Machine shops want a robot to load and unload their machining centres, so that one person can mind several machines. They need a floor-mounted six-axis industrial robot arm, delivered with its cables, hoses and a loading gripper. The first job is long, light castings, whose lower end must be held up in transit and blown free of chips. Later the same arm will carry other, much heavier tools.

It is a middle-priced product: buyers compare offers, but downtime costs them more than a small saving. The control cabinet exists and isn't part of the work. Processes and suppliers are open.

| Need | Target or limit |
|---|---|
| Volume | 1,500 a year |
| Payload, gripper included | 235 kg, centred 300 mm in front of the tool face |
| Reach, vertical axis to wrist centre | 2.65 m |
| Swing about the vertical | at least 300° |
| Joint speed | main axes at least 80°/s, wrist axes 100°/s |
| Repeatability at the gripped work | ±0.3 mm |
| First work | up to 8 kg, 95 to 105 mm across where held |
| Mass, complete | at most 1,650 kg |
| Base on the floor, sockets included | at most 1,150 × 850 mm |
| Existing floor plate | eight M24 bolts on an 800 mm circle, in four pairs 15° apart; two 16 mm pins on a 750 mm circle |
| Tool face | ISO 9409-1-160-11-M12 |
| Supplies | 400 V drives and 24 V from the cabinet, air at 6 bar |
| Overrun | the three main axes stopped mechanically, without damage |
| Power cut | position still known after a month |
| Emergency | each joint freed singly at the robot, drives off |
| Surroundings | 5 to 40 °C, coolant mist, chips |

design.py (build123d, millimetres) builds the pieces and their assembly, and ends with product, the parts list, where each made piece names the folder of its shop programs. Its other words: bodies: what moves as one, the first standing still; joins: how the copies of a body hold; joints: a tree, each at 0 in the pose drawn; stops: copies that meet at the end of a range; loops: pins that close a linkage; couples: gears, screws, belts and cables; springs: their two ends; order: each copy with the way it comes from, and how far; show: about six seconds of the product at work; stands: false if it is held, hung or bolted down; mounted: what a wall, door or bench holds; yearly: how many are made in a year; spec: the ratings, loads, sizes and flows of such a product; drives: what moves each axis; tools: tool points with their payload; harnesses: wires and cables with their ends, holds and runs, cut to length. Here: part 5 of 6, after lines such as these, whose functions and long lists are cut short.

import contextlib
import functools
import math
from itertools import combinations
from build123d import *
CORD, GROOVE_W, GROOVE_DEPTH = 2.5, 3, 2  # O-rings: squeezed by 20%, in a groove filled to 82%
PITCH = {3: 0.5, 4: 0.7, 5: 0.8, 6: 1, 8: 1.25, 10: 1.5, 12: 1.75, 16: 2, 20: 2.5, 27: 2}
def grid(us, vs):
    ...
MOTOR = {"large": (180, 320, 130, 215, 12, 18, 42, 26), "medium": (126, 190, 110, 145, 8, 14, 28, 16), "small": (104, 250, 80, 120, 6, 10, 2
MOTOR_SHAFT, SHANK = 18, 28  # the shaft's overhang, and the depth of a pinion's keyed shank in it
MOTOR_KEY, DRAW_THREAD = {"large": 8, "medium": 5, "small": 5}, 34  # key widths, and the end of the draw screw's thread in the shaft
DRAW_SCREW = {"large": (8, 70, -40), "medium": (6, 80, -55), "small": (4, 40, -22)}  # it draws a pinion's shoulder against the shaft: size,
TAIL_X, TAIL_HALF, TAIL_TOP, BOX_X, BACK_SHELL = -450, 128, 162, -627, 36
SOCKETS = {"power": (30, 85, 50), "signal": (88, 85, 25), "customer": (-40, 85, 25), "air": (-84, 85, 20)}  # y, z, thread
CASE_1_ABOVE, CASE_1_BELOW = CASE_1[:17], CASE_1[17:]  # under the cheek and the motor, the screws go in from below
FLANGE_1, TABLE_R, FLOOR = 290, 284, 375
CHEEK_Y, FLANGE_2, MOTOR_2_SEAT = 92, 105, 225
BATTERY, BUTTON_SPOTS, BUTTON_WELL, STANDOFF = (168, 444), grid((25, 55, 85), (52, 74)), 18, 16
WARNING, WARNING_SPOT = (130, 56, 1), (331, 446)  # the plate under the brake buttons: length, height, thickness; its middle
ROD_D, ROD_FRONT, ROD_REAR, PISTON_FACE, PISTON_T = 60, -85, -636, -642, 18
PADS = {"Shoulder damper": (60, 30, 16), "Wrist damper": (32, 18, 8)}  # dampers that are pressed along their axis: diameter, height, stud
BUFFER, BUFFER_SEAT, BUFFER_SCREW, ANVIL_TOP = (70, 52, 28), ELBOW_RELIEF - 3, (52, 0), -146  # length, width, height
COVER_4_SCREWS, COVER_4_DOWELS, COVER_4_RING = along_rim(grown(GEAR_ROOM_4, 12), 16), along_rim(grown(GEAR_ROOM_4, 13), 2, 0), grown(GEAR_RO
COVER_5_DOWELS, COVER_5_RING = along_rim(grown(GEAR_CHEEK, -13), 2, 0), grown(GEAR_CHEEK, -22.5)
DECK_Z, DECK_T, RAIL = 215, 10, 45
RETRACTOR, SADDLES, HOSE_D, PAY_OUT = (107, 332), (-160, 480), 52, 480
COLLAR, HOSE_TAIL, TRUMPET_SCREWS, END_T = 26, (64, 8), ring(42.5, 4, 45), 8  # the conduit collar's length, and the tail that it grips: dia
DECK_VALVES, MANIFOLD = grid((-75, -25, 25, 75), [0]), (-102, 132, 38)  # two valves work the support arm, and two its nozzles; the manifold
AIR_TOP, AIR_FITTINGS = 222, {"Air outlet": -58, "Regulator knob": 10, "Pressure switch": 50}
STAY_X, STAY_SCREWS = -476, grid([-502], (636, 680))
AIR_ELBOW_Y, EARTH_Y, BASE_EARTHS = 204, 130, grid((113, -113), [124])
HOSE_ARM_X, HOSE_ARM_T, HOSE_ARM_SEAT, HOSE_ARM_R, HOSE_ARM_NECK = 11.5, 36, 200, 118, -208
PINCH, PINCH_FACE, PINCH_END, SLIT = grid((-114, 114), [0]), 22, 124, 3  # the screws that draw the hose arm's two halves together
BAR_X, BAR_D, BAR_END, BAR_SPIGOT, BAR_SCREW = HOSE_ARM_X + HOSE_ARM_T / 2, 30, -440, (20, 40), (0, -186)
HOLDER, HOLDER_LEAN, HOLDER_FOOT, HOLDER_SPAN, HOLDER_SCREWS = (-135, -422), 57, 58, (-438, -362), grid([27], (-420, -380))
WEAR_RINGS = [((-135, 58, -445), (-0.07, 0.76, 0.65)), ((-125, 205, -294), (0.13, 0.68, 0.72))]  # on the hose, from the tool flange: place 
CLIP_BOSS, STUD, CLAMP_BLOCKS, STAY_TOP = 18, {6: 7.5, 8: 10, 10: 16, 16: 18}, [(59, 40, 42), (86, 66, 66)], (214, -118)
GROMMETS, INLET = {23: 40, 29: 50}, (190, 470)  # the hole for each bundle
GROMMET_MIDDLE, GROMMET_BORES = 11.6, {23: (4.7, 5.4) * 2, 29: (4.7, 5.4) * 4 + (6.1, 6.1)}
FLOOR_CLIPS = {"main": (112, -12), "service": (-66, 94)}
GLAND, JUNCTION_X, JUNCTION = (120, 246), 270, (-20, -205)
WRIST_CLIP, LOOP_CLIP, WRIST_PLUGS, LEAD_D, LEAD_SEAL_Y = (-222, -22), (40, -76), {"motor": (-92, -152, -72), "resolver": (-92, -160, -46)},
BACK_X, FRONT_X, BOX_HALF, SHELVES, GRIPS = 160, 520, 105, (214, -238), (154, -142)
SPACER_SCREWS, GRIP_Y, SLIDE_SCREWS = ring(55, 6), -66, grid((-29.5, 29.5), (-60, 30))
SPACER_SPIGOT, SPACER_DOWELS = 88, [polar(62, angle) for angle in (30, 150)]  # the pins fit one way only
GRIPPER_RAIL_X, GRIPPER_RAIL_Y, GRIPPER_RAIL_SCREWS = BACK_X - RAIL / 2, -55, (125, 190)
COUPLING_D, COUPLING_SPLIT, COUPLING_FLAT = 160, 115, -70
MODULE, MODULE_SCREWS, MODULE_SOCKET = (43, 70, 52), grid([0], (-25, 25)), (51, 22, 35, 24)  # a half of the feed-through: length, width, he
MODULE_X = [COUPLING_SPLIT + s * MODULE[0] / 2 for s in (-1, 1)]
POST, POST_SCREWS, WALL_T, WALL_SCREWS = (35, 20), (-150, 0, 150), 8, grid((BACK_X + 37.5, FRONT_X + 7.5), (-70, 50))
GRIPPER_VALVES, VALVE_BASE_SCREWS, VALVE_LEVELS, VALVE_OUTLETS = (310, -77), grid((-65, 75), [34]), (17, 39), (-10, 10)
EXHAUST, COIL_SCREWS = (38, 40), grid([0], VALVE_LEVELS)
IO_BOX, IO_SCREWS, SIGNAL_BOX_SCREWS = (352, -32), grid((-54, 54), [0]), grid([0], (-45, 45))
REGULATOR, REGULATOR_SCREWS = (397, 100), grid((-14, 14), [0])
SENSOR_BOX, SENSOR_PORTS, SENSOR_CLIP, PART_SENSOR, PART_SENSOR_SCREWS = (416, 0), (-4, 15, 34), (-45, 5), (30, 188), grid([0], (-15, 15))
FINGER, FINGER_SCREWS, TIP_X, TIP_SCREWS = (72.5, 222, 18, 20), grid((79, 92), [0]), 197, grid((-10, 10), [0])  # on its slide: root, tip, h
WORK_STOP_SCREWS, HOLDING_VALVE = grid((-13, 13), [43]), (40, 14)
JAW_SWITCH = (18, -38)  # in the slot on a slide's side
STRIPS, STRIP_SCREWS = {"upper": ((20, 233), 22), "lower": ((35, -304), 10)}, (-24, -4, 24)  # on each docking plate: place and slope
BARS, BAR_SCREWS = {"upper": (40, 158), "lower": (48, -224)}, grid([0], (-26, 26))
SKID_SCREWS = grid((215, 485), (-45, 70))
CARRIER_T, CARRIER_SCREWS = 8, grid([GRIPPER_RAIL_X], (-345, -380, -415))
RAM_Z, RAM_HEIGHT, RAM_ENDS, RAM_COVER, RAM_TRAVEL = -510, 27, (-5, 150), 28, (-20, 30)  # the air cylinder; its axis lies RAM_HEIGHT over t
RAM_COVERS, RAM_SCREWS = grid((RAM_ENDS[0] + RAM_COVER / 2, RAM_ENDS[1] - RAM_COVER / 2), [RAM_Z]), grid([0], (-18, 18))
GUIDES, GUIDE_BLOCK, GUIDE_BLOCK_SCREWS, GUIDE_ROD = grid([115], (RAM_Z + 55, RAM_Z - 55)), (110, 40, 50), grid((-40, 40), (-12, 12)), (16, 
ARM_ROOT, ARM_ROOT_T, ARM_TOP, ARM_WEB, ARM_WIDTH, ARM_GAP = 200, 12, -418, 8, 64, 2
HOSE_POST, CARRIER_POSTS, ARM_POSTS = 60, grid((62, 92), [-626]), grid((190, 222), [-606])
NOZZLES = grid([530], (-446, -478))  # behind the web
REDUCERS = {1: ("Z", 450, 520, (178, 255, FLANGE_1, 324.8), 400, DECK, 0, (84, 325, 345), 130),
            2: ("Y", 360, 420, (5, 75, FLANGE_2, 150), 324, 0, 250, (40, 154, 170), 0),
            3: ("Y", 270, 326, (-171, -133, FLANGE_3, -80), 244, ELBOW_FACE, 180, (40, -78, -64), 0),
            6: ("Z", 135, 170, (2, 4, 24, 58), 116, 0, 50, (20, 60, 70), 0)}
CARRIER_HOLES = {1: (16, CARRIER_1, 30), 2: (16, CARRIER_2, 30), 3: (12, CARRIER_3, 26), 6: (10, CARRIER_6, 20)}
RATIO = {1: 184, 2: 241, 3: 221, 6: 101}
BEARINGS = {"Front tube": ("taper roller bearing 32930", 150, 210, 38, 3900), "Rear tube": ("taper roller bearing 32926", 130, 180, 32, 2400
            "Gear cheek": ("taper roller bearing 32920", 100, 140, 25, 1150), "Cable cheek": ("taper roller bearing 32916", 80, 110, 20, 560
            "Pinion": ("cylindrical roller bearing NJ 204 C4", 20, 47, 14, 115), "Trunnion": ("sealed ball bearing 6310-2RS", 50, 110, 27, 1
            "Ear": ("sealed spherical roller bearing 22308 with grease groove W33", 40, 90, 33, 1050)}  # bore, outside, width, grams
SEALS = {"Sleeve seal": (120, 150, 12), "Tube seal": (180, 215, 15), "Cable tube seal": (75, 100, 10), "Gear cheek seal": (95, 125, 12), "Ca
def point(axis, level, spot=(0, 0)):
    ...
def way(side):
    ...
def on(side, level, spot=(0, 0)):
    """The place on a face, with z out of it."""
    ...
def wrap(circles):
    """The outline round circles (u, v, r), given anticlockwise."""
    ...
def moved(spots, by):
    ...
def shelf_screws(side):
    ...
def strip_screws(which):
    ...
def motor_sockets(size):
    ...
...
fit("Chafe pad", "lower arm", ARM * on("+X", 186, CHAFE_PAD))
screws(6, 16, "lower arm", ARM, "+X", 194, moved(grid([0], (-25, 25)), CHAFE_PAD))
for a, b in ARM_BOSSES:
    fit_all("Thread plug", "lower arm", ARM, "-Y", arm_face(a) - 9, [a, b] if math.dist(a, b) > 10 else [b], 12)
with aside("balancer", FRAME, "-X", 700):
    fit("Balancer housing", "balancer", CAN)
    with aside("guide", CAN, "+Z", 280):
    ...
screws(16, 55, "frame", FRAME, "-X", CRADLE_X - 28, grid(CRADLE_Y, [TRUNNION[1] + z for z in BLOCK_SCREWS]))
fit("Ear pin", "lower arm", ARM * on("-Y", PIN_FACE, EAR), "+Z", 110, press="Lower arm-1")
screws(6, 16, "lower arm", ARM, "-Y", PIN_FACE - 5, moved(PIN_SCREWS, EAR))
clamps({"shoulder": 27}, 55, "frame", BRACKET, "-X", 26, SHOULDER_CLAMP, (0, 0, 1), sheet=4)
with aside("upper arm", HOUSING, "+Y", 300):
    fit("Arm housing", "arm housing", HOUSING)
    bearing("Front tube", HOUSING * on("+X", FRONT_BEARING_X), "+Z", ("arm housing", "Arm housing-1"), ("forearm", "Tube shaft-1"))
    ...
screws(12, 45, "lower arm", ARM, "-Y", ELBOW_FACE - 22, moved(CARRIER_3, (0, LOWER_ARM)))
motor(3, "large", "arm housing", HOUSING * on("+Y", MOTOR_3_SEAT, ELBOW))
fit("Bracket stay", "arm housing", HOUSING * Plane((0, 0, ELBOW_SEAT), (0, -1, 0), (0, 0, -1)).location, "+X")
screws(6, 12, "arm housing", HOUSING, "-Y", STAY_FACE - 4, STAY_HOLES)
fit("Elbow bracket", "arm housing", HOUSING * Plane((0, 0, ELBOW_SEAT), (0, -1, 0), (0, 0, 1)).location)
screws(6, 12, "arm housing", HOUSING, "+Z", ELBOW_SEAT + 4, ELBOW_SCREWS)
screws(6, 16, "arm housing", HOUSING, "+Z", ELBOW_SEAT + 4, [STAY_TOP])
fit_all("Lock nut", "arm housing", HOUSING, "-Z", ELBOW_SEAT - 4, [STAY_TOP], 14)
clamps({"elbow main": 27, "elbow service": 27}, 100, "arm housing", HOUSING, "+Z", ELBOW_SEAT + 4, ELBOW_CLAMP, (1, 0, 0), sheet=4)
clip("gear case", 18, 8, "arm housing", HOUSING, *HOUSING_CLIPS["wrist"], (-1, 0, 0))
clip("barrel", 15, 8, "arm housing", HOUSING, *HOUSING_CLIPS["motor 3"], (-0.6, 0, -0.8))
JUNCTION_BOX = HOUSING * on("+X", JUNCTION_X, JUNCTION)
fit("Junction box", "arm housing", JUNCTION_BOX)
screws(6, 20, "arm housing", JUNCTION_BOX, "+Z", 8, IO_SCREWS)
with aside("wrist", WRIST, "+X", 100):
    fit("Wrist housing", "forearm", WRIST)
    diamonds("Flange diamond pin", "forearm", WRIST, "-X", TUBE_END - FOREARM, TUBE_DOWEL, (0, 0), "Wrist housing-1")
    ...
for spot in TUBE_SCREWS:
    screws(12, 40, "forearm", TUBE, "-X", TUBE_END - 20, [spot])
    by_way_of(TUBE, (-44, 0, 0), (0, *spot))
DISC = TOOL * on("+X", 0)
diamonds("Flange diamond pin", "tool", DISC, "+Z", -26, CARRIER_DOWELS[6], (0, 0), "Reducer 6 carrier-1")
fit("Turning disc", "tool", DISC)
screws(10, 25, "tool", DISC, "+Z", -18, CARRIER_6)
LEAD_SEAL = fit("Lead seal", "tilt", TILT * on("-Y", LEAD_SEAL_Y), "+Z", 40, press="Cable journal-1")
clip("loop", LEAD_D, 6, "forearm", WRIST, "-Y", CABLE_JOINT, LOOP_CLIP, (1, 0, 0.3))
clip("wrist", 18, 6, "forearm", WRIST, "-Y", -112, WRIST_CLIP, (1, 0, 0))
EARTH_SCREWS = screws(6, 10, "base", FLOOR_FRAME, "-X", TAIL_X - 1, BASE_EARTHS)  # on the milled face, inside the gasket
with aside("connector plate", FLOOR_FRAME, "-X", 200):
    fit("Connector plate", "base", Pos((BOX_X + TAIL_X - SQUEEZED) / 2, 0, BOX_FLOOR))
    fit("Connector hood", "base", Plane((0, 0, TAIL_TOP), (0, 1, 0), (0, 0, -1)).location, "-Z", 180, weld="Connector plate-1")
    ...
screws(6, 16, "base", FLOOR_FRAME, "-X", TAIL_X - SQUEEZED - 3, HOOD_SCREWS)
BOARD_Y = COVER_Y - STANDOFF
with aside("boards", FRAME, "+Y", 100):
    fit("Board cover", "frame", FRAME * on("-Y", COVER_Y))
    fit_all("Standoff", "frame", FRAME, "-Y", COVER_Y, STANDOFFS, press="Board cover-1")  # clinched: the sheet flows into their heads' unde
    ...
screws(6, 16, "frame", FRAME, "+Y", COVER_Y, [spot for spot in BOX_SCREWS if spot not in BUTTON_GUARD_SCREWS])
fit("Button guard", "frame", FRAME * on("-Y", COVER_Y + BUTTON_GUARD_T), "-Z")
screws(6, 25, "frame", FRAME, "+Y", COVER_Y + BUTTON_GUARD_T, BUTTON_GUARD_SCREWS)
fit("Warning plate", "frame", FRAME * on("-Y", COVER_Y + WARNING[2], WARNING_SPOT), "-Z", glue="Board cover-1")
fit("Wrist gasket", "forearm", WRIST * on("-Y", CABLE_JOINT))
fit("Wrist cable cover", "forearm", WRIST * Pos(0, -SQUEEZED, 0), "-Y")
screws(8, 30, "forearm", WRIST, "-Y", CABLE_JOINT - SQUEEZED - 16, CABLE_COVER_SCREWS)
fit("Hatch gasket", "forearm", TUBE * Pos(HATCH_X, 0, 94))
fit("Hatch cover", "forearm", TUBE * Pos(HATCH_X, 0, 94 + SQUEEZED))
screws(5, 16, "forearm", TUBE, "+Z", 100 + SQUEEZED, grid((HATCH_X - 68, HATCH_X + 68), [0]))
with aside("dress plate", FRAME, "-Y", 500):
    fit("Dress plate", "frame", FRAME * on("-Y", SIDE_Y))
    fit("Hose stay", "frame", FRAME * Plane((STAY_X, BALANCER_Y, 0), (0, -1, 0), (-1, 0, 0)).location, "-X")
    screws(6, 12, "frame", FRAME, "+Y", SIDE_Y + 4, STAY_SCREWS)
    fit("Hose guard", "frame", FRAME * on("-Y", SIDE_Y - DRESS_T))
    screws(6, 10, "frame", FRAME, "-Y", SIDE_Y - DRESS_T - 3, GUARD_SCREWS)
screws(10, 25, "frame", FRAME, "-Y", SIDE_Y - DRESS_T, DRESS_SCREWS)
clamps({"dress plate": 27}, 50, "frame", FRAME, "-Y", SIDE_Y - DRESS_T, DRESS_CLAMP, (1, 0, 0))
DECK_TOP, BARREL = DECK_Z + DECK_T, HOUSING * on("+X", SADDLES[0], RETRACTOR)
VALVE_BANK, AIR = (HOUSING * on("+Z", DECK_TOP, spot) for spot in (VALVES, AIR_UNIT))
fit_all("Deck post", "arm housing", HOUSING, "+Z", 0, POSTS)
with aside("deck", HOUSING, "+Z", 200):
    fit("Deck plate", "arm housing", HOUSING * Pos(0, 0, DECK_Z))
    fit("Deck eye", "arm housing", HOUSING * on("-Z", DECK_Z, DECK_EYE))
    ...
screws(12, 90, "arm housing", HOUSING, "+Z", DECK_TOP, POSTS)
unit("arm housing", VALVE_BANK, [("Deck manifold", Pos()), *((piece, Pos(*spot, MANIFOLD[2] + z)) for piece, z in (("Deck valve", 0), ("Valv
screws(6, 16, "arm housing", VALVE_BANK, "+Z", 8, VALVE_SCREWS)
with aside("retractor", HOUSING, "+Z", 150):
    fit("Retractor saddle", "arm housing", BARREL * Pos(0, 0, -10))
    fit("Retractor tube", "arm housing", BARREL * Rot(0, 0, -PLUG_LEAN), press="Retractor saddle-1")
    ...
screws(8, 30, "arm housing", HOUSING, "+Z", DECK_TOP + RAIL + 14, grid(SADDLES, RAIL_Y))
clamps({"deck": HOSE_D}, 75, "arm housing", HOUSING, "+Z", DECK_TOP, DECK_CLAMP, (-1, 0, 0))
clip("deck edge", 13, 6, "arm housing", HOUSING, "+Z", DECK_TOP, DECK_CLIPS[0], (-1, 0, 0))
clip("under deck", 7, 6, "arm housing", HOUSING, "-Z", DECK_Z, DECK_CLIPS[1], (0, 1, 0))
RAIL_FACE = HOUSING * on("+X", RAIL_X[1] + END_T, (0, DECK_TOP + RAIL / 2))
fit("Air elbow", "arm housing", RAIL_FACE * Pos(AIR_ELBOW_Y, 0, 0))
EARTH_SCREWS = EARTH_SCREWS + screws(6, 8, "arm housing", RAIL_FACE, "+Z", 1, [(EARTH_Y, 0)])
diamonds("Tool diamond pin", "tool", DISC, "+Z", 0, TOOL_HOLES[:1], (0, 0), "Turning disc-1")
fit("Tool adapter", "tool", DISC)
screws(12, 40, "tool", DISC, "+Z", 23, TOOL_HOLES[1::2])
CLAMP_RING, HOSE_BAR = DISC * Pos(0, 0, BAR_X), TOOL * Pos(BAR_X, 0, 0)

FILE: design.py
SLEEVE = HOSE_BAR * Pos(0, *HOLDER) * Rot(0, 90 - HOLDER_LEAN, 180)
with aside("hose arm", TOOL, "-Z", 140):
    fit("Hose arm", "tool", CLAMP_RING, clamp="Tool adapter-1")
    fit("Hose bar", "tool", HOSE_BAR, "-Z")
    screws(6, 35, "tool", CLAMP_RING, "+Z", HOSE_ARM_T / 2, [BAR_SCREW])
    fit("Holder block", "tool", HOSE_BAR, "-Z", 100, clamp="Hose bar-1")
    screws(8, 30, "tool", HOSE_BAR, "-X", -15, HOLDER_SCREWS)
    unit("tool", SLEEVE, [("Hose clamp", Pos()), ("Hose sleeve", Pos())], "+Y", 30)
fit("Hose arm cap", "tool", CLAMP_RING, "+Y", 140, clamp="Tool adapter-1")
screws(8, 40, "tool", CLAMP_RING, "+Y", PINCH_FACE, PINCH)
diamonds("Flange diamond pin", "tool", DISC, "+Z", 50, SPACER_DOWELS, (0, 0), "Tool adapter-1")
FEED_THROUGHS = [TOOL * on("-Y", COUPLING_FLAT, (x, 0)) for x in MODULE_X]
for piece, face, module, place in zip(("Coupling head", "Coupling block"), (COUPLING_SPLIT, BACK_X), ("Pin module", "Pad module"), FEED_THROUGHS):
    diamonds("Flange diamond pin", "tool", DISC, "+Z", face, SPACER_DOWELS, (0, 0), fit(piece, "tool", DISC))
    unit("tool", place, [(module, Pos()), *(("Module socket", Pos(0, s * MODULE_SOCKET[0])) for s in (1, -1))] + [("Module cover", Pos())] * (face < BACK_X))
    screws(5, 50, "tool", place, "+Z", 40, MODULE_SCREWS)
with aside("gripper frame", TOOL, "+X", 300):
    fit("Back plate", "tool", DISC * Pos(0, 0, BACK_X))
    for rail in ("Upper rail", "Lower rail"):
        fit(rail, "tool", TOOL * Plane((GRIPPER_RAIL_X, GRIPPER_RAIL_Y, 0), (0, 0, 1), (1, 0, 0)).location, "-Z")
    screws(8, 35, "tool", DISC, "+Z", BACK_X + 20, grid([GRIPPER_RAIL_Y], [s * z for s in (-1, 1) for z in GRIPPER_RAIL_SCREWS]))
    for y in (POST[1] - BOX_HALF, BOX_HALF):
        fit("Box post", "tool", TOOL * on("-Y", y), "+X")
        screws(6, 45, "tool", DISC, "+Z", BACK_X + 20 + POST[0], grid([y - POST[1] / 2], POST_SCREWS))
fit_all("Washer M10", "tool", DISC, "+Z", BACK_X + 20, SPACER_SCREWS)
screws(10, 150, "tool", DISC, "+Z", BACK_X + 22, SPACER_SCREWS)
TOOL_VALVES = TOOL * on("+Z", SHELVES[1] + 12, GRIPPER_VALVES)
with aside("gripper box", TOOL, "+X", 100):
    fit("Front plate", "tool", DISC * Pos(0, 0, FRONT_X))
    EYE = DISC * on("-Z", FRONT_X, PART_SENSOR)
    unit("tool", EYE, [("Part sensor head", Pos()), ("Part sensor", Pos())])
    screws(4, 25, "tool", DISC, "+Z", FRONT_X + 15, moved(PART_SENSOR_SCREWS, PART_SENSOR))
    clip("sensors", 8, 6, "tool", DISC, "-Z", FRONT_X, SENSOR_CLIP, (-1, 0, 0))
    for z in SHELVES[::-1]:
        fit("Shelf", "tool", TOOL * Pos(0, 0, z), "-X")
        if z < 0:
            fit("Valve block", "tool", TOOL_VALVES)
            fit("Valve solenoids", "tool", TOOL_VALVES, "-X")
            screws(4, 70, "tool", TOOL_VALVES, "-X", -78, COIL_SCREWS)
            fit("Silencer", "tool", TOOL_VALVES * on("+Z", 60, EXHAUST), "+Z", 20)
            screws(6, 16, "tool", TOOL_VALVES, "+Z", 6, VALVE_BASE_SCREWS)
            fit("Skid plate", "tool", TOOL * Pos(0, 0, z - 15), "-Z")
            screws(6, 25, "tool", TOOL, "-Z", z - 15, SKID_SCREWS)
    screws(6, 30, "tool", DISC, "+Z", FRONT_X + 15, shelf_screws("+X"))
    SLIDES = [TOOL * Pos(FRONT_X + 15, GRIP_Y, z) for z in GRIPS]
    for k, slide in enumerate(SLIDES, 1):
        step([copy_of("Air slide body", "tool", slide), copy_of("Air slide jaw", f"jaw {k}", slide)], slide, "+X", 60)
        screws(6, 20, "tool", slide, "+X", 8, SLIDE_SCREWS)
        fit("Jaw switch", "tool", slide * on("+Y", 23, JAW_SWITCH), "+Z", 20, clamp=f"Air slide body-{k}")
        fit("Holding valve", "tool", slide * on("-Y", -23, HOLDING_VALVE), "+Z", 20)
        fit("Work stop", "tool", slide * on("+X", 98))
        screws(5, 16, "tool", slide, "+X", 106, WORK_STOP_SCREWS)
        for body, side, s in (("tool", "+Z", 1), (f"jaw {k}", "-Z", -1)):
            finger = slide * on("-Y", FINGER[3] / 2, (0, s * (52 + FINGER[2] / 2)))
            fit("Finger", body, finger, "+X")
            screws(6, 30, body, slide, side, s * (52 + FINGER[2]), FINGER_SCREWS)
            fit("Finger tip", body, finger * Pos(TIP_X, 0, -10) * Rot(0, 0, 90 + 90 * s), "-Z", 30)
            screws(5, 30, body, finger, "+Z", FINGER[3], moved(TIP_SCREWS, (TIP_X, 0)))
screws(6, 35, "tool", DISC, "-Z", BACK_X, shelf_screws("-X"))
WALL = TOOL * on("-Y", BOX_HALF)
TOOL_BOX, SENSORS, GRIP_AIR = WALL * Pos(*IO_BOX), WALL * Pos(*SENSOR_BOX) * Rot(0, 0, 90), WALL * Pos(*REGULATOR)
with aside("box wall", TOOL, "+Y", 120):
    fit("Box wall", "tool", WALL * Pos(0, 0, -WALL_T))
    for piece, place, spots in (("Signal box", TOOL_BOX, SIGNAL_BOX_SCREWS), ("Grip regulator", GRIP_AIR, REGULATOR_SCREWS)):
        fit(piece, "tool", place)
        screws(6, 20, "tool", place, "-Z", -WALL_T, spots)
    fit("Sensor box", "tool", SENSORS)
    screws(6, 16, "tool", SENSORS, "+Z", 8, IO_SCREWS)
screws(6, 20, "tool", WALL, "-Z", -WALL_T, WALL_SCREWS)
RAIL_SIDE = TOOL * on("-Y", GRIPPER_RAIL_Y - RAIL / 2)
for which, (spot, slope) in STRIPS.items():
    with aside(which + " dock", RAIL_SIDE, "+Z", 80):
        fit(which.capitalize() + " docking plate", "tool", RAIL_SIDE)
        fit("Docking strip", "tool", RAIL_SIDE * Pos(*spot, 8) * Rot(0, 0, slope))
        screws(8, 16, "tool", RAIL_SIDE, "+Z", 16, strip_screws(which))
        fit("Docking bar", "tool", RAIL_SIDE * Pos(*BARS[which], -12), "-Z")
        screws(6, 20, "tool", RAIL_SIDE, "+Z", 8, moved(BAR_SCREWS, BARS[which]))
screws(8, 35, "tool", RAIL_SIDE, "+Z", 8, grid([GRIPPER_RAIL_X], (170, 225, -225, -290)))

# ---------------------------------------------------------------- support arm
CARRIER = TOOL * on("-Y", GRIPPER_RAIL_Y + RAIL / 2)
RAM, SUPPORT = CARRIER * Pos(0, RAM_Z, RAM_HEIGHT), CARRIER * Pos(0, 0, ARM_GAP)


def hose_posts(name, body, link, level, spots):
    for k, spot in enumerate(spots, 1):
        place = link * Pos(*spot, level) * Rot(0, 0, 90)
        HOLDS[f"{name} {k}"] = {"by": fit("Hose post", body, place, "+Z", 16), "at": at(place, 0, 0, HOSE_POST), "along": toward(place, "+X")}


with aside("support arm", TOOL, "+Y", 200):
    fit("Arm carrier", "tool", CARRIER * Pos(0, 0, -CARRIER_T))
    for k, spot in enumerate(GUIDES, 1):
        guide = CARRIER * Pos(*spot, GUIDE_BLOCK[2] / 2)
        with aside(f"guide block {k}", CARRIER, "+Z", 60):
            block = fit("Guide block", "tool", guide)
            for side, s in (("+X", 1), ("-X", -1)):
                fit("Slide bush", "tool", guide * on(side, s * GUIDE_BLOCK[0] / 2, (0, RAM_HEIGHT - GUIDE_BLOCK[2] / 2)), "+Z", 40, press=block)
        screws(6, 20, "tool", CARRIER, "-Z", -CARRIER_T, moved(GUIDE_BLOCK_SCREWS, spot))
    covers = [copy_of(f"Cylinder {which} cover", "tool", CARRIER * Pos(*spot, RAM_HEIGHT)) for which, spot in zip(("rear", "front"), RAM_COVERS)]
    step([*covers, copy_of("Cylinder barrel", "tool", RAM), copy_of("Cylinder rod", "support arm", RAM)], CARRIER, "+Z", 80)
    screws(6, 20, "tool", CARRIER, "-Z", -CARRIER_T, [s for spot in RAM_COVERS for s in moved(RAM_SCREWS, spot)])
    with aside("arm with rods", SUPPORT, "+X", 200):
        fit("Gripper arm", "support arm", SUPPORT)
        fit_all("Guide rod", "support arm", CARRIER, "-X", ARM_ROOT, [(z, RAM_HEIGHT) for _, z in GUIDES])
        screws(8, 30, "support arm", CARRIER, "+X", ARM_ROOT + ARM_ROOT_T, [(z, RAM_HEIGHT) for _, z in GUIDES])
        fit_all("Nozzle", "support arm", SUPPORT, "-Z", 0, NOZZLES, 16)
        hose_posts("arm post", "support arm", SUPPORT, ARM_WEB, ARM_POSTS)
    fit("Rod nut", "support arm", RAM * on("+X", ARM_ROOT + ARM_ROOT_T), "+Z", 30)
    hose_posts("carrier post", "tool", CARRIER, 0, CARRIER_POSTS)
screws(8, 35, "tool", CARRIER, "-Z", -CARRIER_T, CARRIER_SCREWS)
for k, (spot, heading) in enumerate(WEAR_RINGS, 1):
    place = TOOL * Plane(spot, z_dir=heading).location
    HOLDS[f"ring {k}"] = {"by": fit("Wear ring", "tool", place, "+X", 60), "at": at(place, 0, 0, 0), "along": toward(place, "+Z")}

# ================================================================ wiring
# All rails come from the controller's cabinet, which fuses them, and whose two-channel stop circuit cuts the drives and the brake release.
#   U, V, W, PE of motors 1 to 6: 400 V, and 12.5, 14, 10.5, 7, 7 and 4.3 A at the joints' rated torque. Power socket, one screened cable to each motor.
#   Screens: a motor cable's is clamped all round in the shell of the connector at each end. Those of the resolvers and the bus have drain wires to the
#   measurement board's GND; at a motor the drain ends on pin 9, which is insulated from the case, so that no earth current runs in it.
#   PE: power socket to an earth screw in the base, and from a second one to the deck.
#   RELEASE and +24VB: 24 V, 3.9 A. Power socket to the brake board, and from there one pair to each brake.
#   In a power cut, the battery pack's plug in the power socket feeds only +24VB and 0VB, on pins 11 and 12.
#   +24V: 0.1 A, with the RS-422 bus. Signal socket to the measurement board, and from there one screened cable to each resolver and PTC.
#   BAT: 3.6 V from the battery to the measurement board.
#   +24VC: 24 V, 1 A. Customer socket to the deck's valves and the junction box, on to the pressure switch, and through the coupling's contacts to the gripper.
#   Back to the customer socket: the air pressure, "open" and "gripped" from each slide, and the part sensor. A jaw that shuts on nothing gives neither signal.
#   Air: 6 bar. Base to the deck's air unit; from there to the gripper's regulator and valves, and through the deck's valves to the support arm's cylinder and nozzles.
def led(link, *points):
    return [at(link, *p) for p in points]


def end(copy, by, link, p, out, **more):
    return {"on": copy, "by": by, "at": at(link, *p), "out": toward(link, out), **{k: toward(link, *v) if isinstance(v, tuple) else v for k, v in more.items()}}


def breakout(link, p, along):
    return {"at": at(link, *p), "along": toward(link, *along)}


def held(*names):
    return {name: HOLDS[name] for name in names}


def tied(*via):
    return {"via": list(via), "cover": "ties"}


def braided(*via):
    return {"via": list(via), "cover": "braid"}


def bulkhead(name, copy, by):
    return end("Connector plate-1", by, FLOOR_FRAME, (BOX_X + BACK_SHELL, *SOCKETS[name][:2]), "+X", drawn=copy, after="@connector plate")


def cable(kind, a, b, nets, from_pins, to_pins, amps, drain=()):
    """drain: the net of a screen's drain wire, and its pin at each end."""
    colours = ["brown", "black", "grey", "blue", "white", "red", "pink", "violet", "green", "yellow", "orange", "grey-pink"]
    cores = [[net, str(p), str(q), "green-yellow" if net == "PE" else colour, 0 if net == "PE" else amps] for net, p, q, colour in zip(nets, from_pins, to_pins, colours)]
    return {"kind": kind + " screened" * bool(drain) + " robot cable", "from": a, "to": b, "cores": cores + [[*map(str, drain), "screen", 0]] * bool(drain)}


def hose(d, a, b, colour="black"):
    return {"kind": f"{colour} PU hose", "d": d, "from": a, "to": b, "colour": colour}


def earth(k):
    return end(EARTH_SCREWS[k], "ring M6", FLOOR_FRAME, (TAIL_X, *BASE_EARTHS[k]), ("-Y", "+Y")[k], row=(-1, 0, 0))


ENDS = {"power": bulkhead("power", "Socket 50-1", "M40 29"),  # a round connector of 29 poles has a shell of 50 mm
        "signal": bulkhead("signal", "Socket 25-1", "M23 17"), "earth": earth(0),
        "bus": {"board": "Measurement board-1", "ref": "J1"}, **{f"pair {k}": {"board": "Measurement board-1", "ref": f"J{k + 2}", "keyed": "numbered sleeves"} for k in range(3)},
        "release": {"board": "Brake board-1", "ref": "J1"}, "brakes": {"board": "Brake board-1", "ref": "J2"}}
for (name, spot), plug in zip(WRIST_PLUGS.items(), ("M17 6", "M12 12")):  # sealed pairs, which keep the 400 V apart from the signals
    ENDS[f"{name} 6"] = {"by": plug, "at": at(WRIST, *spot), "out": toward(WRIST, "-X"), "body": "forearm", "mates": f"Motor 6 lead.{name} 6"}
for n, leaves in ((1, (1, 0, 0)), (2, (-1, 0, 0)), (3, (1, 0, 0)), (4, None), (5, (0.8, -0.6, 0))):
    m = ROTORS[n]
    for name, spot, pins in zip(("motor", "resolver"), motor_sockets(m["size"]), (6, 9)):
        ENDS[f"{name} {n}"] = end(m["case"], f"{'M23' if n < 4 else 'M17'} {pins}", m["place"], (*spot, MOTOR[m["size"]][1] + 12), "+Z", **{"exit": leaves} if leaves else {})
MOTOR_CABLES = [cable("4x0.75", "power", "release", ["+24VB", "RELEASE", "0VB", "0VB"], (11, 27, 12, 28), range(1, 5), 3.9),
                cable("6x0.25", "signal", "bus", ["+24V", "TXP", "RXP", "GND", "TXN", "RXN"], range(1, 7), (1, 2, 3, 5, 6, 7), 0.1, ("GND", 7, 4))]
# A six-pole power plug has five contacts and an earth contact, which leads and is bonded to its shell: position 3 in an M23 insert, the last in an M17
POWER_PINS, BRAKE_PINS = {"M23": (1, 2, 6, 3), "M17": (1, 2, 3, 6)}, (4, 5)  # U, V, W and earth; the brake's plus and minus
for n, (size, amps) in enumerate([(4, 12.5), (4, 14), (2.5, 10.5), (1.5, 7), (1.5, 7), (0.75, 4.3)], 1):
    pins, first = [p for p in range(1, 27) if p not in (11, 12)][4 * n - 4:], 5 - 4 * (n % 2)
    MOTOR_CABLES += [{**cable(f"4x{size} screened", "power", f"motor {n}", [f"U{n}", f"V{n}", f"W{n}", "PE"], pins, POWER_PINS[ENDS[f"motor {n}"]["by"].split()[0]], amps), "screen": "clamped in the EMC shell at both ends"},
                     cable("2x0.5", "brakes", f"motor {n}", [f"BRAKE{n}", "0VB"], (n, n + 6), BRAKE_PINS, 0.8 if n < 4 else 0.5),
                     cable("8x0.14", f"pair {(n - 1) // 2}", f"resolver {n}", [f"EXP{n}", f"EXN{n}", f"SIN{n}", "REF", f"COS{n}", "REF", f"PTC{n}", "GND"],
                           [first + k + row for k in range(4) for row in (0, 9)], range(1, 9), 0.05, ("GND", 18 - 9 * (n % 2), 9))]

MANIPULATOR = {
    "name": "Manipulator", "after": HOLDS["wrist"]["by"], "ends": ENDS, "cables": MOTOR_CABLES, "wires": [["PE", "power.29", "earth.1", "4 mm2 green-yellow flex"]],
    "holds": {**held("base main", "floor main", "shoulder", "low main", "high main", "elbow main", "gear case", "barrel", "wrist"),
              "grommet": {"by": "Split grommet 23-1", **breakout(FRAME, (*GLAND, 604), (0, 0, 1))}, "inlet": {"by": "Split grommet 29-1", **breakout(FRAME, point("Y", CHEEK_Y + 6, INLET), (0, 1, 0))},
              "recess": breakout(FRAME, point("Y", CHEEK_Y + 26, INLET), (0, 1, 0)),
              "fork": breakout(FRAME, (FLOOR_CLIPS["main"][0] + 18, FLOOR_CLIPS["main"][1], FLOOR + clip_height(32)), (1, 0, 0)), "far side": breakout(HOUSING, (425, 40, 140), (0, 1, -0.1))},
    "runs": [tied("power", 330, "base main"), ["signal", 340, "base main"], ["power", 215, "earth"],
             # The cables lie loose in a loop round axis 1, which winds and unwinds, and so spares the stretch in the sleeve. Its sleeving glides on the bottom plate's liner.
             braided("base main", 1260, *led(FLOOR_FRAME, (-140, 95, 50), (-20, 215, 35), (135, 195, 30), (165, 65, 35), (50, -10, 60), (-20, -14, 160), (-22, -18, 320), (30, -16, 402)), "floor main"),
             ["floor main", 18, "fork"], tied("fork", 165, *led(FRAME, (182, 20, 442)), "inlet"),
             ["inlet", 20, "recess"], *(["recess", length, name] for name, length in (("bus", 222), ("pair 0", 212), ("pair 1", 205), ("pair 2", 205), ("release", 228))), tied("recess", 245, "brakes"),
             tied("recess", 215, *led(FRAME, (178, 160, 476), (140, 222, 520)), "grommet"),
             *(["grommet", 305, *led(FRAME, (105, y, 725)), name + " 1"] for name, y in (("motor", 222), ("resolver", 262))),
             *(["grommet", length, *led(FRAME, (135, 300, z - 50), (160, 480, z), (215, 585, z)), name + " 2"] for name, z, length in (("motor", 800, 595), ("resolver", 750, 545))),
             tied("fork", 305, *led(FRAME, (200, -55, 402), (175, -135, 425)), "shoulder"),
             ["shoulder", 700, *led(FRAME, (175, -175, 620), (205, -160, 760)), *led(ARM, (45, -115, 175)), "low main"],
             tied("low main", 680, *led(ARM, (50, -135, 600), (36, -215, 850)), "high main"),
             ["high main", 950, *led(HOUSING, (-27, -255, -166), (-125, -250, -80), (-135, -205, 50), (-2, -150, 140), (150, -105, 156)), "elbow main"],
             tied("elbow main", 225, *led(HOUSING, (395, -60, 150)), "far side"),
             *(["far side", 460, *led(HOUSING, (390, 180, 95 + z), (290, 265, 25 + z)), name + " 4"] for name, z in (("motor", -20), ("resolver", 10))),
             ["far side", 365, *led(HOUSING, (375, 135, 110), (270, 168, 60)), "barrel"],
             *(["barrel", length, *led(HOUSING, (150, 240, z + 50), (150, 380, z), (110, 455, z)), name + " 3"] for name, z, length in (("motor", -170, 490), ("resolver", -230, 545))),
             tied("far side", 650, *led(HOUSING, (340, 165, 150), (100, 170, 150)), "gear case"),
             ["gear case", 1835, *led(HOUSING, (-290, 140, 145), (-385, 70, 75), (-310, 0, 0), (-100, 0, 0), (500, 0, 0)),
              *led(WRIST, (-470, -20, 0), (-415, -68, -8), (-375, -122, -24), (-310, -138, -30)), "wrist"],
             *(["wrist", length, *led(WRIST, (x, -155, 15), (x - 50, -152, z)), name + " 5"] for name, x, z, length in (("motor", -165, 66, 270), ("resolver", -150, 80, 355))),
             ["wrist", 100, "motor 6"], ["wrist", 100, "resolver 6"]]}

# Loose fine cores and thin twisted pairs cross axis 5 in three quarters of a turn, between a clip on the cheek and the seal in the journal.
# Sine and cosine are screened, with both drain wires on pin 9. Noise on the excitation reaches both alike, and falls out of their ratio.
MOTOR_6_LEAD = {
    "name": "Motor 6 lead", "after": HOLDS["wrist"]["by"],
    "ends": {**{f"{name} 6": {**ENDS[f"{name} 6"], "out": toward(WRIST, "+X"), "mates": f"Manipulator.{name} 6", "fitted_in_place": True} for name in WRIST_PLUGS},
             "motor": end(ROTORS[6]["case"], "mould", TILT, (-73, -74, 0), "+X")},
    "holds": {**held("loop"), "journal": {"by": LEAD_SEAL, **breakout(TILT, (0, LEAD_SEAL_Y, 0), (0, 1, 0))}},
    "runs": [["motor 6", 85, "loop"], ["resolver 6", 105, "loop"], ["loop", 450, *led(WRIST, (92, -160, -10), (55, -160, 72), (-30, -162, 92), (-78, -166, 42), (-36, -166, 2)), "journal"],
             ["journal", 105, *led(TILT, (-11, -83, 0), (-38, -72, 0)), "motor"]],
    "wires": [[net, f"motor 6.{pin}", f"motor.{pin}", f"{c['kind'].split()[0][2:]} mm2 {colour} PTFE 600 V flex", amps] for c in MOTOR_CABLES if c["to"] == "motor 6" for net, _, pin, colour, amps in c["cores"]],
    "cables": [cable("2x0.08", "resolver 6", "motor", [core[0] for core in MOTOR_CABLES[-1]["cores"][k:k + 2]], (k + 1, k + 2), (k + 7, k + 8), 0.05, ("GND", 9, 15) * (k in (2, 4))) for k in range(0, 8, 2)]}

BATTERY_LEAD = {
    "name": "Battery lead", "after": "Battery-1", "runs": [["cell", 115, *led(FRAME, (104, 262, 462), (105, 255, 495)), "board"]],
    "ends": {"cell": end("Battery-1", "lead", FRAME, (BATTERY[0] - 36, BOARD_Y - 12, BATTERY[1]), "-X", row=(0, 0, 1)), "board": {"board": "Measurement board-1", "ref": "J5"}},
    "wires": [["BAT", "cell.1", "board.1", "AWG24 red", 0.02], ["GND", "cell.2", "board.2", "AWG24 black", 0.02]]}

SIGNALS, COILS = ["+24VC", "0VC", "OPEN1", "SHUT1", "OPEN2", "SHUT2", "PRESSURE"], ["0VC", "VALVE1", "VALVE2", "VALVE3", "VALVE4"]
RETURNS = ["OPENED1", "GRIPPED1", "OPENED2", "GRIPPED2", "PART"]
STAY_TIES = {f"stay {k}": {"tie": "Hose stay-1", **breakout(FRAME, (STAY_X + 14, y, z), along)} for k, (y, z, along) in enumerate([(60, 882, (0, -1, 0.2)), (-160, 862, (0, -0.9, -0.45))])}
SERVICE = {
    "name": "Service lines", "after": EARTH_SCREWS[2],
    "ends": {"customer": bulkhead("customer", "Socket 25-2", "M23 17"), "air": end("Socket 20-1", "fitting", FLOOR_FRAME, (BOX_X + BACK_SHELL, *SOCKETS["air"][:2]), "+X"),
             "earth": earth(1),
             "deck earth": end(EARTH_SCREWS[2], "ring M6", RAIL_FACE, (EARTH_Y, 0, 0), "-Y", row=(0, 0, 1)),
             "coupling": end("Air elbow-1", "fitting", RAIL_FACE, (AIR_ELBOW_Y, -28, 18), "-Y"), "box": end("Junction box-1", "M12 12", JUNCTION_BOX, (-22, -20, 80), "+Z"),
             "valves": end("Deck manifold-1", "M12 5", VALVE_BANK, (MANIFOLD[1], 0, 27), "+X")},
    "holds": {**held("base service", "floor service", "dress plate", "low service", "high service", "elbow service", "under deck"), **STAY_TIES},
    "runs": [["customer", 330, "base service"], ["air", 335, "base service"], ["earth", 235, "base service"],
             braided("base service", 1480, *led(FLOOR_FRAME, (-160, -100, 50), (-80, -235, 30), (70, -285, 30), (200, -215, 30), (200, -90, 35), (95, -30, 75), (28, 10, 160), (28, 14, 320), (-5, 50, 400)), "floor service"),
             tied("floor service", 905, *led(FRAME, (-180, 122, 412), (-400, 125, 450), (-505, 170, 620), (-480, 160, 800)), "stay 0"),
             tied("stay 0", 235, "stay 1"),
             tied("stay 1", 585, *led(FRAME, (-445, -270, 770), (-340, -318, 712)), "dress plate"),
             ["dress plate", 845, *led(FRAME, (100, -280, 665), (190, -215, 710)), *led(ARM, (-45, -115, 175)), "low service"],
             tied("low service", 625, *led(ARM, (-48, -135, 600), (-62, -210, 830)), "high service"),
             braided("high service", 1150, *led(HOUSING, (-20, -250, -275), (-170, -280, -190), (-215, -260, -30), (-90, -190, 140), (120, -115, 195)), "elbow service"),
             braided("elbow service", 510, *led(HOUSING, (440, -40, 175), (510, 90, 128), (535, 180, 150)), "coupling"),
             braided("elbow service", 395, *led(HOUSING, (440, -30, 196), (510, 90, 180)), "deck earth"),
             ["elbow service", 420, *led(HOUSING, (385, -60, 225), (330, 0, 252)), "valves"],
             ["elbow service", 250, *led(HOUSING, (378, -40, 194)), "under deck", 680, *led(HOUSING, (380, 215, 110), (390, 185, -70), (440, 100, -190), (450, 0, -224)), "box"]],
    "wires": [["PE", "earth.1", "deck earth.1", "6 mm2 green-yellow flex"]],
    "cables": [hose(19, "air", "coupling", "blue"), cable("12x0.34", "customer", "box", SIGNALS + RETURNS, range(1, 13), range(1, 13), 1), cable("5x0.5", "customer", "valves", COILS, range(13, 18), range(1, 6), 0.2)]}


def module_end(half, s):
    """A socket of the coupling's feed-through, on its robot (0) or tool (1) half, above (1) or below (-1)."""
    offset, height, lean, reach = MODULE_SOCKET
    place = FEED_THROUGHS[half] * Pos(0, s * offset, height) * Rot(0, lean, 0)
    return end(f"Module socket-{2 * half + 1 + (s < 0)}", "M17 6" if s > 0 else "M17 8", place, (0, 0, reach), "+Z", keyed=("pins", "sleeves")[half])


def valve_cable(a, b):
    return {**cable("6x0.5 grey", a, b, SIGNALS[:6], range(1, 7), range(1, 7), 0.5), "colour": "grey"}


def sensor_cable(a, b, first=1):
    return {**cable("7x0.14 green", a, b, SIGNALS[:2] + RETURNS, range(first, first + 7), range(1, 8), 0.1), "colour": "green"}


ARM_AIR = ["arm out", "arm in", "nozzle 1", "nozzle 2"]
DRESS = {
    "name": "Dress hose",
    "ends": {"air": end("Air outlet-1", "fitting", AIR, (AIR_FITTINGS["Air outlet"] - 24, 0, AIR_TOP + 70), "-X"),
             "switch": end("Pressure switch-1", "M12 4", AIR, (AIR_FITTINGS["Pressure switch"], 0, AIR_TOP + 66), "+Z"), "box": end("Junction box-1", "M12 17", JUNCTION_BOX, (22, 10, 80), "+Z"),
             **{f"valve {k}": end(f"Deck valve-{k}", "fitting", VALVE_BANK, (x, -23, MANIFOLD[2] + 16), "+Z") for k, (x, _) in enumerate(DECK_VALVES, 1)},
             "tool air": end("Grip regulator-1", "fitting", GRIP_AIR, (-25, -6, 26), "-X"), "tool box": module_end(0, 1), "sensors": module_end(0, -1),
             **{name: end("Cylinder front cover-1", "fitting", RAM, (RAM_COVERS[1][0], z, RAM_HEIGHT), "+Z") for name, z in zip(ARM_AIR, (12, -12))},
             **{f"nozzle {k}": end(f"Nozzle-{k}", "fitting", SUPPORT, (x - 12, z, -8), "-X") for k, (x, z) in enumerate(NOZZLES, 1)}},
    "holds": {**held("deck edge", "deck", "ring 1", "ring 2", "carrier post 1", "carrier post 2", "arm post 1", "arm post 2"),
              "slider": {"by": "Hose slider-1", **breakout(BARREL, (0, 0, 30), (0, 0, 1))}, "holder": {"by": "Hose sleeve-1", **breakout(SLEEVE, (0, 0, 10), (0, 0, 1))},
              "bank": breakout(HOUSING, (-160, -22, 326), (-1, 0.1, -0.2)), "fan": breakout(TOOL, (86, -118, -196), (-0.1, 0, 1))},

    "runs": [["box", 760, *led(HOUSING, (440, 70, -180), (430, 280, -20), (450, 380, 180)), "deck edge"],
             ["deck edge", 525, *led(HOUSING, (260, 380, 330), (300, 320, 570), (316, 270, 610)), "switch"], ["deck edge", 500, "deck"],
             ["air", 545, *led(HOUSING, (100, 245, 490), (55, 300, 345), (-40, 390, 265)), "deck"],
             *([f"valve {k}", 38 + 50 * k, *led(VALVE_BANK, (x - 14, -24, 84 + 3 * k)), "bank"] for k, (x, _) in enumerate(DECK_VALVES, 1)),
             tied("bank", 700, *led(HOUSING, (-235, 30, 292), (-245, 120, 286), (-200, 230, 280), (-60, 290, 265), (-30, 360, 260)), "deck"),
             {"via": ["deck", 970, *led(HOUSING, (-410, 390, 270), (-530, 250, 300), (-410, 112, 330), (-230, 107, 332)), "slider"], "cover": "conduit 39"},
             # Cut for the full range of one wrist axis at a time; its slack lies beside the wrist
             {"via": ["slider", 2400, *led(HOUSING, (560, *RETRACTOR), (696, 173, 298), (732, 345, 245), (675, 600, 215), (640, 810, 70), (700, 770, -125), (815, 540, -170), (955, 310, -195)), "ring 2",
                      212, "ring 1", 350, *led(TOOL, (-100, -58, -512), (-38, -120, -502)), "holder"], "cover": "conduit 39"},
             {"via": ["holder", 240, *led(TOOL, (92, -128, -300)), "fan"], "cover": "spiral"},
             ["fan", 630, *led(TOOL, (86, -92, -138), (88, -10, -125), (135, 35, -135), (205, 45, -130), (255, 60, -60), (270, 75, 40)), "tool air"],
             ["fan", 415, *led(TOOL, (115, -140, -135), (185, -205, -70), (200, -235, 10)), "tool box"], ["fan", 260, *led(TOOL, (105, -140, -145), (160, -205, -110)), "sensors"],
             *(["holder", length, *led(TOOL, (100, -150, -345), (145, -165, -390), (145, -160, z)), name] for name, length, z in zip(ARM_AIR, (340, 365), (-460, -480))),
             *(["holder", 425 - 10 * k, *led(TOOL, (100, -125, -350), (130, -110, -400), (x + 20, -100, -540)), f"carrier post {k}",
                420, *led(TOOL, (x + 10, -95, -740), (x + 64, -97, -789), (x + 118, -100, -730)), f"arm post {k}",
                465 - 35 * k, *led(TOOL, (x + 170, -112, -535), (350, -75, z), (400, -30, z)), f"nozzle {k}"] for k, (x, _), z in zip((1, 2), CARRIER_POSTS, (-472, -486)))],
    "cables": [hose(14, "air", "tool air"), valve_cable("box", "tool box"), cable("2x0.5", "box", "switch", SIGNALS[::6], (7, 8), (1, 4), 0.1), sensor_cable("box", "sensors", 9),
               *(hose(6, f"valve {k}", name) for k, name in enumerate(ARM_AIR, 1))]}

SENSOR_LEADS = {
    "name": "Sensor leads", "holds": {**held("sensors"), "ports": breakout(SENSORS, (SENSOR_PORTS[1], 0, 154), (0, 0, -1))},
    "ends": {**{f"port {k}": end("Sensor box-1", "M8 4", SENSORS, (x, 0, 36), "+Z", keyed="numbered sleeves") for k, x in enumerate(SENSOR_PORTS, 1)},
             **{f"jaw {k}": end(f"Jaw switch-{k}", "mould", place, point("Y", 30, JAW_SWITCH), "+Y") for k, place in enumerate(SLIDES, 1)}, "eye": end("Part sensor-1", "M8 4", EYE, (0, 0, 88), "+Z")},
    "runs": [["jaw 1", 215, *led(TOOL, (560, -5, 88), (545, 2, 62), (505, 2, 58), (492, -5, 20)), "sensors"],
             ["jaw 2", 290, *led(TOOL, (556, -6, -153), (560, -2, -85), (540, 2, -52), (505, 2, -48), (492, -5, -10)), "sensors"],
             ["eye", 305, *led(TOOL, (365, 15, 150), (420, 10, 80), (485, 0, 20)), "sensors"], tied("sensors", 150, *led(TOOL, (465, -95, 10)), "ports"), *(["ports", 95, f"port {k}"] for k in (1, 2, 3))],
    "cables": [*(cable("4x0.14", f"jaw {k}", f"port {k}", ["+24VC", f"OPENED{k}", f"GRIPPED{k}", "0VC"], (1, 4, 2, 3), (1, 4, 2, 3), 0.03) for k in (1, 2)),
               cable("3x0.14", "eye", "port 3", ["+24VC", "PART", "0VC"], (1, 4, 3), (1, 4, 3), 0.03)]}


def single(name, a, b, points, *cables, holds=()):
    return {"name": name, "ends": {"a": a, "b": b}, "holds": held(*holds), "runs": [["a", *points, "b"]], "cables": list(cables)}


HARNESSES = [MANIPULATOR, MOTOR_6_LEAD, BATTERY_LEAD, SERVICE, DRESS, SENSOR_LEADS,
             single("Supply air", end("Air elbow-1", "fitting", RAIL_FACE, (AIR_ELBOW_Y, 28, 18), "+Y"), end("Air unit-1", "fitting", AIR, (100, 0, 215), "+Z"),
                    [455, *led(HOUSING, (540, 212, 430), (440, 232, 530))], hose(16, "a", "b", "white")),
             single("Deck air", end("Air unit-1", "fitting", AIR, (-78, 0, 185), "-X"), end("Deck manifold-1", "fitting", VALVE_BANK, (MANIFOLD[0], 0, 27), "-X"),
                    [630, *led(HOUSING, (40, 190, 425), (-110, 60, 395), (-205, 4, 315))], hose(8, "a", "b")),
             single("Valve signals", module_end(1, 1), end("Signal box-1", "M12 8", TOOL_BOX, (-27, -50, 24), "-X"),
                    [455, *led(TOOL, (225, -190, 25), (255, -145, -40), (245, -70, -95), (225, 20, -95))], valve_cable("a", "b")),
             single("Sensor signals", module_end(1, -1), end("Sensor box-1", "M12 8", SENSORS, (-30, 0, 36), "+Z", keyed="green"),
                    [430, *led(TOOL, (215, -190, -65), (255, -145, -105), (275, -80, -115), (370, -50, -70))], sensor_cable("a", "b")),
             single("Gripper valve lead", end("Signal box-1", "M12 5", TOOL_BOX, (-10, -40, 50), "+Z"), end("Valve block-1", "M12 5", TOOL_VALVES, (-14, 40, 48), "+Z"),
                    [120], cable("5x0.5", "a", "b", SIGNALS[1:6], range(1, 6), range(1, 6), 0.2)),
             single("Gripper air", end("Grip regulator-1", "fitting", GRIP_AIR, (-8, -12, 52), "+Z"), end("Valve block-1", "fitting", TOOL_VALVES, (-40, 40, 48), "+Z"),
                    [365, *led(TOOL, (360, -10, 70), (285, -35, -40))], hose(8, "a", "b", "grey"))]
for k, (slide_place, hole, level) in enumerate(zip(SLIDES, (60, -50), VALVE_LEVELS[::-1])):
    for j, (use, y) in enumerate(zip(("opens", "shuts"), VALVE_OUTLETS)):
        z = hole + 5 - 10 * j
        HARNESSES.append(single(f"Air that {use} grip {k + 1}", end("Valve block-1", "fitting", TOOL_VALVES, (90, y, level), "+X"), end(f"Air slide body-{k + 1}", "fitting", slide_place, (30 + 22 * j, 23, -10), "+Y"),
                                [545 - 80 * k, *led(TOOL, (470, -55 + y, -165), (465, 5, z - 25), (545, 10, z), (585 + 14 * j, 14, (z + GRIPS[k]) / 2))], hose(6, "a", "b")))


# ================================================================ the product
WHITE, ORANGE, IRON, GEAR_STEEL = "#e4e6e8 paint", "#f29a12 paint", "ductile iron", "case-hardening steel 16MnCr5"
MADE = {
    (IRON, WHITE): ["Base", "Frame", "Lower arm", "Arm housing", "Tube shaft", "Tilt housing", "Balancer housing", "Guide sleeve", "Trunnion block", "Link ear"],
    (IRON, "cast iron"): ["Piston"],
    ("aluminium A356", WHITE): ["Gearbox cover", "Wrist housing", "Wrist gear cover", "Wrist cable cover"],
    ("aluminium A356", "aluminium"): ["Hose arm", "Hose arm cap"],
    ("aluminium A356", ORANGE): ["Gripper arm"],
    (GEAR_STEEL, "steel"): ["Axis 4 wheel", "Axis 5 wheel", "Output pinion", "Middle pinion", "Middle wheel", "Input wheel", "Motor pinion"],
    ("alloy steel 42CrMo4", "steel"): ["Cable sleeve", "Turning disc", "Cable journal", "Ear pin"],
    ("alloy steel 42CrMo4", "chrome"): ["Pull rod"],
    ("steel C45", "steel"): ["Cable tube", "Seal track", "Ear spacer", "Eccentric ring"],
    ("steel C45", WHITE): ["Stop pin"],
    ("spring steel", "black paint"): ["Outer spring", "Middle spring", "Inner spring", "Retractor spring"],
    ("mild steel S235", WHITE): ["End plate", "End cap", "Board cover", "Hose guard", "Hose stay", "Shoulder bracket", "Elbow bracket", "Deck eye"],
    ("mild steel S235", "zinc steel"): ["Connector hood", "Connector plate", "Bottom plate"],
    ("steel C45", "zinc steel"): ["Hose bar"],
    ("PET", "white plastic"): ["Glide liner"],
    ("aluminium 6061-T6", WHITE): ["Button guard"],
    ("mild steel S235", "dark grey paint"): ["Dress plate", "Rail end", "Bracket stay"],
    ("aluminium 6061-T6", "aluminium"): ["Deck post", "Tool adapter", "Coupling block", "Back plate", "Box post", "Box wall", "Shelf", "Front plate", "Docking bar"],
    ("aluminium 6061-T6", ORANGE): ["Deck plate", "Finger", "Upper docking plate", "Lower docking plate", "Docking strip", "Work stop", "Arm carrier", "Guide block"],
    ("aluminium 6061-T6", "dark grey paint"): ["Skid plate"],
    ("aluminium 6061-T6", "black paint"): ["Coupling head", "Retractor tube", "Retractor saddle", "Hatch cover"],
    ("aluminium 6063-T6", "black paint"): ["Holder block"],
    ("aluminium 6063-T6", "aluminium"): ["Deck rail", "Upper rail", "Lower rail"],
    ("acetal (POM)", "black plastic"): ["Hose trumpet", "Hose slider"],
    ("acetal (POM)", "light grey plastic"): ["Finger tip"],
    ("rubber NBR", "black rubber"): ["Board gasket", "Connector gasket", "Wrist gasket", "Hatch gasket", "Chafe pad"],
    ("FR4", "green plastic"): ["Measurement board", "Brake board"],
}
PIECES = {name: {"folder": name.lower().replace(" ", "_"), "material": material, "finish": finish} for (material, finish), names in MADE.items() for name in names}


def thread(male, d, pitch, a, b):
    return {"male": male, "d": d, "pitch": pitch, "from": list(a), "to": list(b)}


def buy(piece, name, grams, finish="steel", material="steel", **more):
    PIECES[piece] = {"bought": name, "grams": round(grams), "finish": finish, "material": material, **more}


def buy_unit(name, *parts):
    """A unit in several pieces, each (piece, grams, finish, material)."""
    for piece, *more in parts:
        buy(piece, name, *more)


def tapped(size, side, level, spots, depth):
    return [thread(False, size, PITCH[size], point(side, level, s), point(side, level, s) - way(side) * depth) for s in spots]


PIECES["Pull rod"]["threads"] = [thread(True, 27, 2, (0, 0, ROD_FRONT + 5), (0, 0, ROD_FRONT + 28))]
PIECES["Link ear"]["threads"] = [thread(False, 27, 2, (0, 0, ROD_FRONT), (0, 0, ROD_FRONT + 30))]
PIECES.update({name: {"bought": "ISO4762 " + name.split()[1], "finish": "zinc steel"} for name in PLACES if name.startswith("Screw M")})  # grade 12.9 with zinc flake
STANDARD = {"Cover dowel": "ISO2338 8x20", "Set screw M10": "ISO4026 M10x20",
            "Lock nut": "ISO7040 M6", "Washer M10": "ISO7089 M10", "Sleeve O-ring": "ORING 116x2.5"}
PIECES.update({piece: {"bought": name} for piece, name in STANDARD.items()})
for size, rating, grams in (("large", "5.5 kW, 35 Nm at 1500 rpm, peak 100 Nm and 15 kW, 4000 rpm at most,", 26000), ("medium", "3 kW, 14 Nm at 2000 rpm, 3000 rpm at most,", 10500), ("small", "1.6 kW, 7.7 Nm at 2000 rpm, 3500 rpm at most,", 7000)):
    for which, share, finish in (("case", 0.2, WHITE), ("stator", 0.42, "copper"), ("rotor", 0.22, "steel"), ("brake", 0.11, "blackened steel"), ("resolver", 0.01, "brass"), ("bearing", 0.02, "steel")):
        buy(f"{size.capitalize()} motor {which}", f"AC servo motor 400 V {rating} with 24 V brake, resolver (3 V, 8 kHz, ratio 0.3), PTC, shaft seals and flange O-ring", grams * share, finish)
    PIECES[f"{size.capitalize()} motor rotor"]["threads"] = [thread(False, DRAW_SCREW[size][0], PITCH[DRAW_SCREW[size][0]], (0, 0, SHANK - MOTOR_SHAFT + 1), (0, 0, DRAW_THREAD))]
for number, name, grams in ((1, "hollow cycloidal reducer 4900 Nm", 105000), (2, "cycloidal reducer 7000 Nm", 85000), (3, "cycloidal reducer 4900 Nm", 46000), (6, "cycloidal reducer 650 Nm", 7000)):
    name, axis, face, (size, spots, depth) = f"{name}, {RATIO[number]}:1, with main bearings, oil seal, O-rings and input gear", REDUCERS[number][0], REDUCERS[number][5], CARRIER_HOLES[number]
    buy(f"Reducer {number} case", name, 0.3 * grams, WHITE)
    buy(f"Reducer {number} carrier", name, (0.6 if number == 1 else 0.685) * grams, threads=[thread(False, size, PITCH[size], point(axis, face, s), point(axis, face + depth, s)) for s in spots])
    buy(f"Reducer {number} input gear", name, {1: 1200, 2: 600, 3: 1500, 6: 75}[number])
    if number == 1:
        buy("Reducer 1 centre gear", name, 0.085 * grams)
        PIECES["Reducer 1 case"]["threads"] = [thread(False, 12, PITCH[12], (*s, FLANGE_1), (*s, REDUCERS[1][3][1])) for s in CASE_1_ABOVE]
for piece, (name, d, outer, width, grams) in BEARINGS.items():
    share = 0.7 if piece == "Pinion" else 0.3
    buy(piece + " bearing outer ring", f"{name}, {d} x {outer} x {width}", share * grams)
    buy(piece + " bearing inner ring", f"{name}, {d} x {outer} x {width}", (1 - share) * grams)
for piece, (d, outer, width) in SEALS.items():
    buy(piece, f"radial lip seal {d} x {outer} x {width} FKM", outer * 0.6, "black rubber", "rubber FKM")
for d, name in ((50, "bulkhead power connector 29-pole 630 V 25 A IP67, with panel seal and potted EMC back shell"), (25, "bulkhead signal connector M23 17-pole IP67, with panel seal and potted EMC back shell"),
                (20, "bulkhead air fitting for 19 mm hose, with panel seal")):
    buy(f"Socket {d}", name, d * d / 9, "chrome", "brass", threads=[thread(True, d, 1.5, (0, 0, 0), (0, 0, -16))])
    buy(f"Socket nut {d}", f"lock nut M{d}x1.5", d * 0.6, "chrome", "brass", threads=[thread(False, d, 1.5, (0, 0, -3), (0, 0, -8))])
for piece in PLACES:
    kind, *sizes = piece.replace(" M", " ").split()
    if kind == "Clamp":
        buy(piece, f"block clamp DIN 3015-1, {sizes[0]} mm", 40 if int(sizes[0]) < 33 else 90, "light grey plastic", "PP")
    elif kind == "Clip":
        bore, stud = int(sizes[0]), sum(map(int, sizes[1:]))
        buy(piece, f"hinged cable clip with rubber lining, {bore} mm, with " + (f"M{stud} stud" if stud else "M8 nut"), 20 + 1.2 * bore, "blackened steel",
            threads=[thread(bool(stud), stud or 8, PITCH[stud or 8], (0, 0, 0), (0, 0, -STUD[stud] if stud else 14))])
for size, hole in GROMMETS.items():
    buy(f"Split grommet {size}", f"slit multi-hole sealing insert IP65 for a {hole} mm hole and {2 + len(GROMMET_BORES[size])} cables", 0.7 * hole, "black rubber", "rubber EPDM")
buy("Elbow damper", "block buffer {} x {} x {}, solid polyurethane 55 Shore D, with a steel sleeve for M8".format(*BUFFER), 125, "black rubber", "TPU")
for piece, (d, height, stud) in PADS.items():
    buy(piece, f"stop buffer {d} x {height}, solid polyurethane on a steel foot with M{stud} stud", d * d * height / 550, WHITE, threads=[thread(True, stud, PITCH[stud], (0, 0, 0), (0, 0, -STUD[stud]))])
for piece, path in (("Gearbox cover", COVER_4_RING), ("Wrist gear cover", COVER_5_RING)):
    buy(piece + " O-ring", f"O-ring NBR, {CORD} mm cord, {wrap(path).outer_wire().length:.0f} mm round", 8, "black rubber", "rubber NBR")
buy("Lead seal", f"slit sealing insert for a 42 mm bore and a {LEAD_D} mm lead", 26, "black rubber", "rubber NBR")
buy("Tube plug", "push-in plug with knob for a 10 mm hole", 3, "black rubber", "rubber EPDM")
buy("Thread plug", "protective screw plug M10", 1, "white plastic", "PA6", threads=[thread(True, 10, PITCH[10], (0, 0, 0), (0, 0, -8))])
buy("Flange diamond pin", "hardened diamond locating pin 10 x 24", 12)
buy("Tool diamond pin", "hardened diamond locating pin 12 x 24", 16)
buy("Cover diamond pin", "hardened diamond locating pin 8 x 20", 7)
buy("Wheel dowel", "hardened dowel pin ISO 8734 12 x 30", 27)
buy("Sealing cap", "gearbox end cap 100 x 10, NBR on a steel cup", 70, "black rubber", "rubber NBR")
buy("Grease ring", "sheet steel sealing ring for taper roller bearing 32916", 16, "zinc steel")
buy("Taper plug", "taper screw plug DIN 906 M12x1.5", 7, "zinc steel", threads=[thread(True, 12, 1.5, (0, 0, 0), (0, 0, -10))])
buy("Key 10x8x14", "parallel key DIN 6885 B 10 x 8 x 14", 9)
buy("Axis 4 shim", "shim ring DIN 988 130 x 160 x 1", 54)
buy("Axis 5 shim", "shim ring DIN 988 80 x 100 x 1", 22)
buy("Standoff", f"blind self-clinching standoff M4 x {STANDOFF}", 4, "zinc steel", threads=[thread(False, 4, 0.7, (0, 0, STANDOFF), (0, 0, STANDOFF - 8))])
buy("Conduit collar", "split clamp collar with ribbed bore for 52 mm conduit", 75, "black plastic", "PA6")
buy("Breather", "gearbox breather plug M12 with bonded seal", 60, WHITE, threads=[thread(True, 12, 1.75, (0, 0, 0), (0, 0, -12))])
buy("Air elbow", "hose coupling block from 19 to 16 mm hose, with M8 stud", 300, "chrome", "brass", threads=[thread(True, 8, 1.25, (0, 0, 0), (0, 0, -END_T))])
buy("Junction box", "customer signal junction box 24 V IP67", 800, "grey paint", "aluminium")
buy("Eye bolt", "eye bolt DIN 580 M16", 280, "zinc steel", threads=[thread(True, 16, 2, (0, 0, 0), (0, 0, -26))])
buy("Oil plug", "oil plug M12 with bonded seal", 24, WHITE, threads=[thread(True, 12, 1.75, (0, 0, 0), (0, 0, -12))])
buy("Guide bush", "bronze plain bush 60 x 70 x 40 with grease grooves", 350, "bronze", "phosphor bronze")
buy("Rod wiper", "metal-cased rod wiper 60 x 74 x 8 NBR", 25, "black rubber", "rubber NBR")
buy("Grease nipple", "grease nipple DIN 71412 A M8", 5, "zinc steel", threads=[thread(True, 8, 1.25, (0, 0, 0), (0, 0, -5.5))])
buy("Drain plug", "enclosure drain and breather plug M12 IP66", 18, "chrome", "brass", threads=[thread(True, 12, 1.75, (0, 0, 0), (0, 0, -10))])
buy("Key 8x7x15", "parallel key DIN 6885 A 8 x 7 x 15", 6)
buy("Key 5x5x18", "parallel key DIN 6885 A 5 x 5 x 18", 3)
buy("Brake button", "sealed push button 12 mm, 24 V 3 A, hold to close, PCB pins", 4, "black plastic", "PA6")
buy("Warning plate", "self-adhesive warning plate {} x {} x {}, printed: a freed arm can fall, sling or prop it first".format(*WARNING), 20, "#f2c200 paint", "aluminium")
buy("Battery", "lithium backup battery pack 3.6 V 7 Ah with fuse and lead", 75, "blue plastic", "ABS")
buy_unit("valve manifold, four 3/2 solenoid valves G1/8, 24 V 4 W, with silencers and M12 plug",
         ("Deck manifold", 560, "black paint", "aluminium"), ("Deck valve", 190, "black plastic", "PA6"), ("Valve cap", 15, "#9c8890 plastic", "PC"))
buy_unit("air service unit G1/2 with filter, regulator, vent valve, outlet coupling and pressure switch 24 V", ("Air unit", 1700, "aluminium", "aluminium"), ("Air outlet", 180, "black plastic", "PA6"),
         ("Regulator knob", 40, "black plastic", "PA6"), ("Pressure switch", 90, "black plastic", "PA6"), ("Vent valve", 190, "chrome", "brass"))
buy("Valve block", "valve block, two 5/2 valves with one-way throttles and M12 plug", 900, "aluminium", "aluminium",
    threads=tapped(4, "-X", -18, COIL_SCREWS, 13) + [thread(False, 12, 1.5, (*EXHAUST, 60), (*EXHAUST, 46))])
buy("Valve solenoids", "pilot head for the valve block, four coils 24 V 1 W", 140, "#3c4c80 plastic", "PA6-GF30")
buy("Silencer", "exhaust silencer M12x1.5", 50, "black plastic", "PA6", threads=[thread(True, 12, 1.5, (0, 0, 0), (0, 0, -11))])
buy_unit("electric feed-through for tool couplings, 14 sprung contacts 24 V 3 A, IP65, with M17 sockets",
         ("Pin module", 260, "aluminium", "aluminium"), ("Pad module", 260, "aluminium", "aluminium"), ("Module socket", 60, "black plastic", "PA6"), ("Module cover", 30, "black plastic", "PA6"))
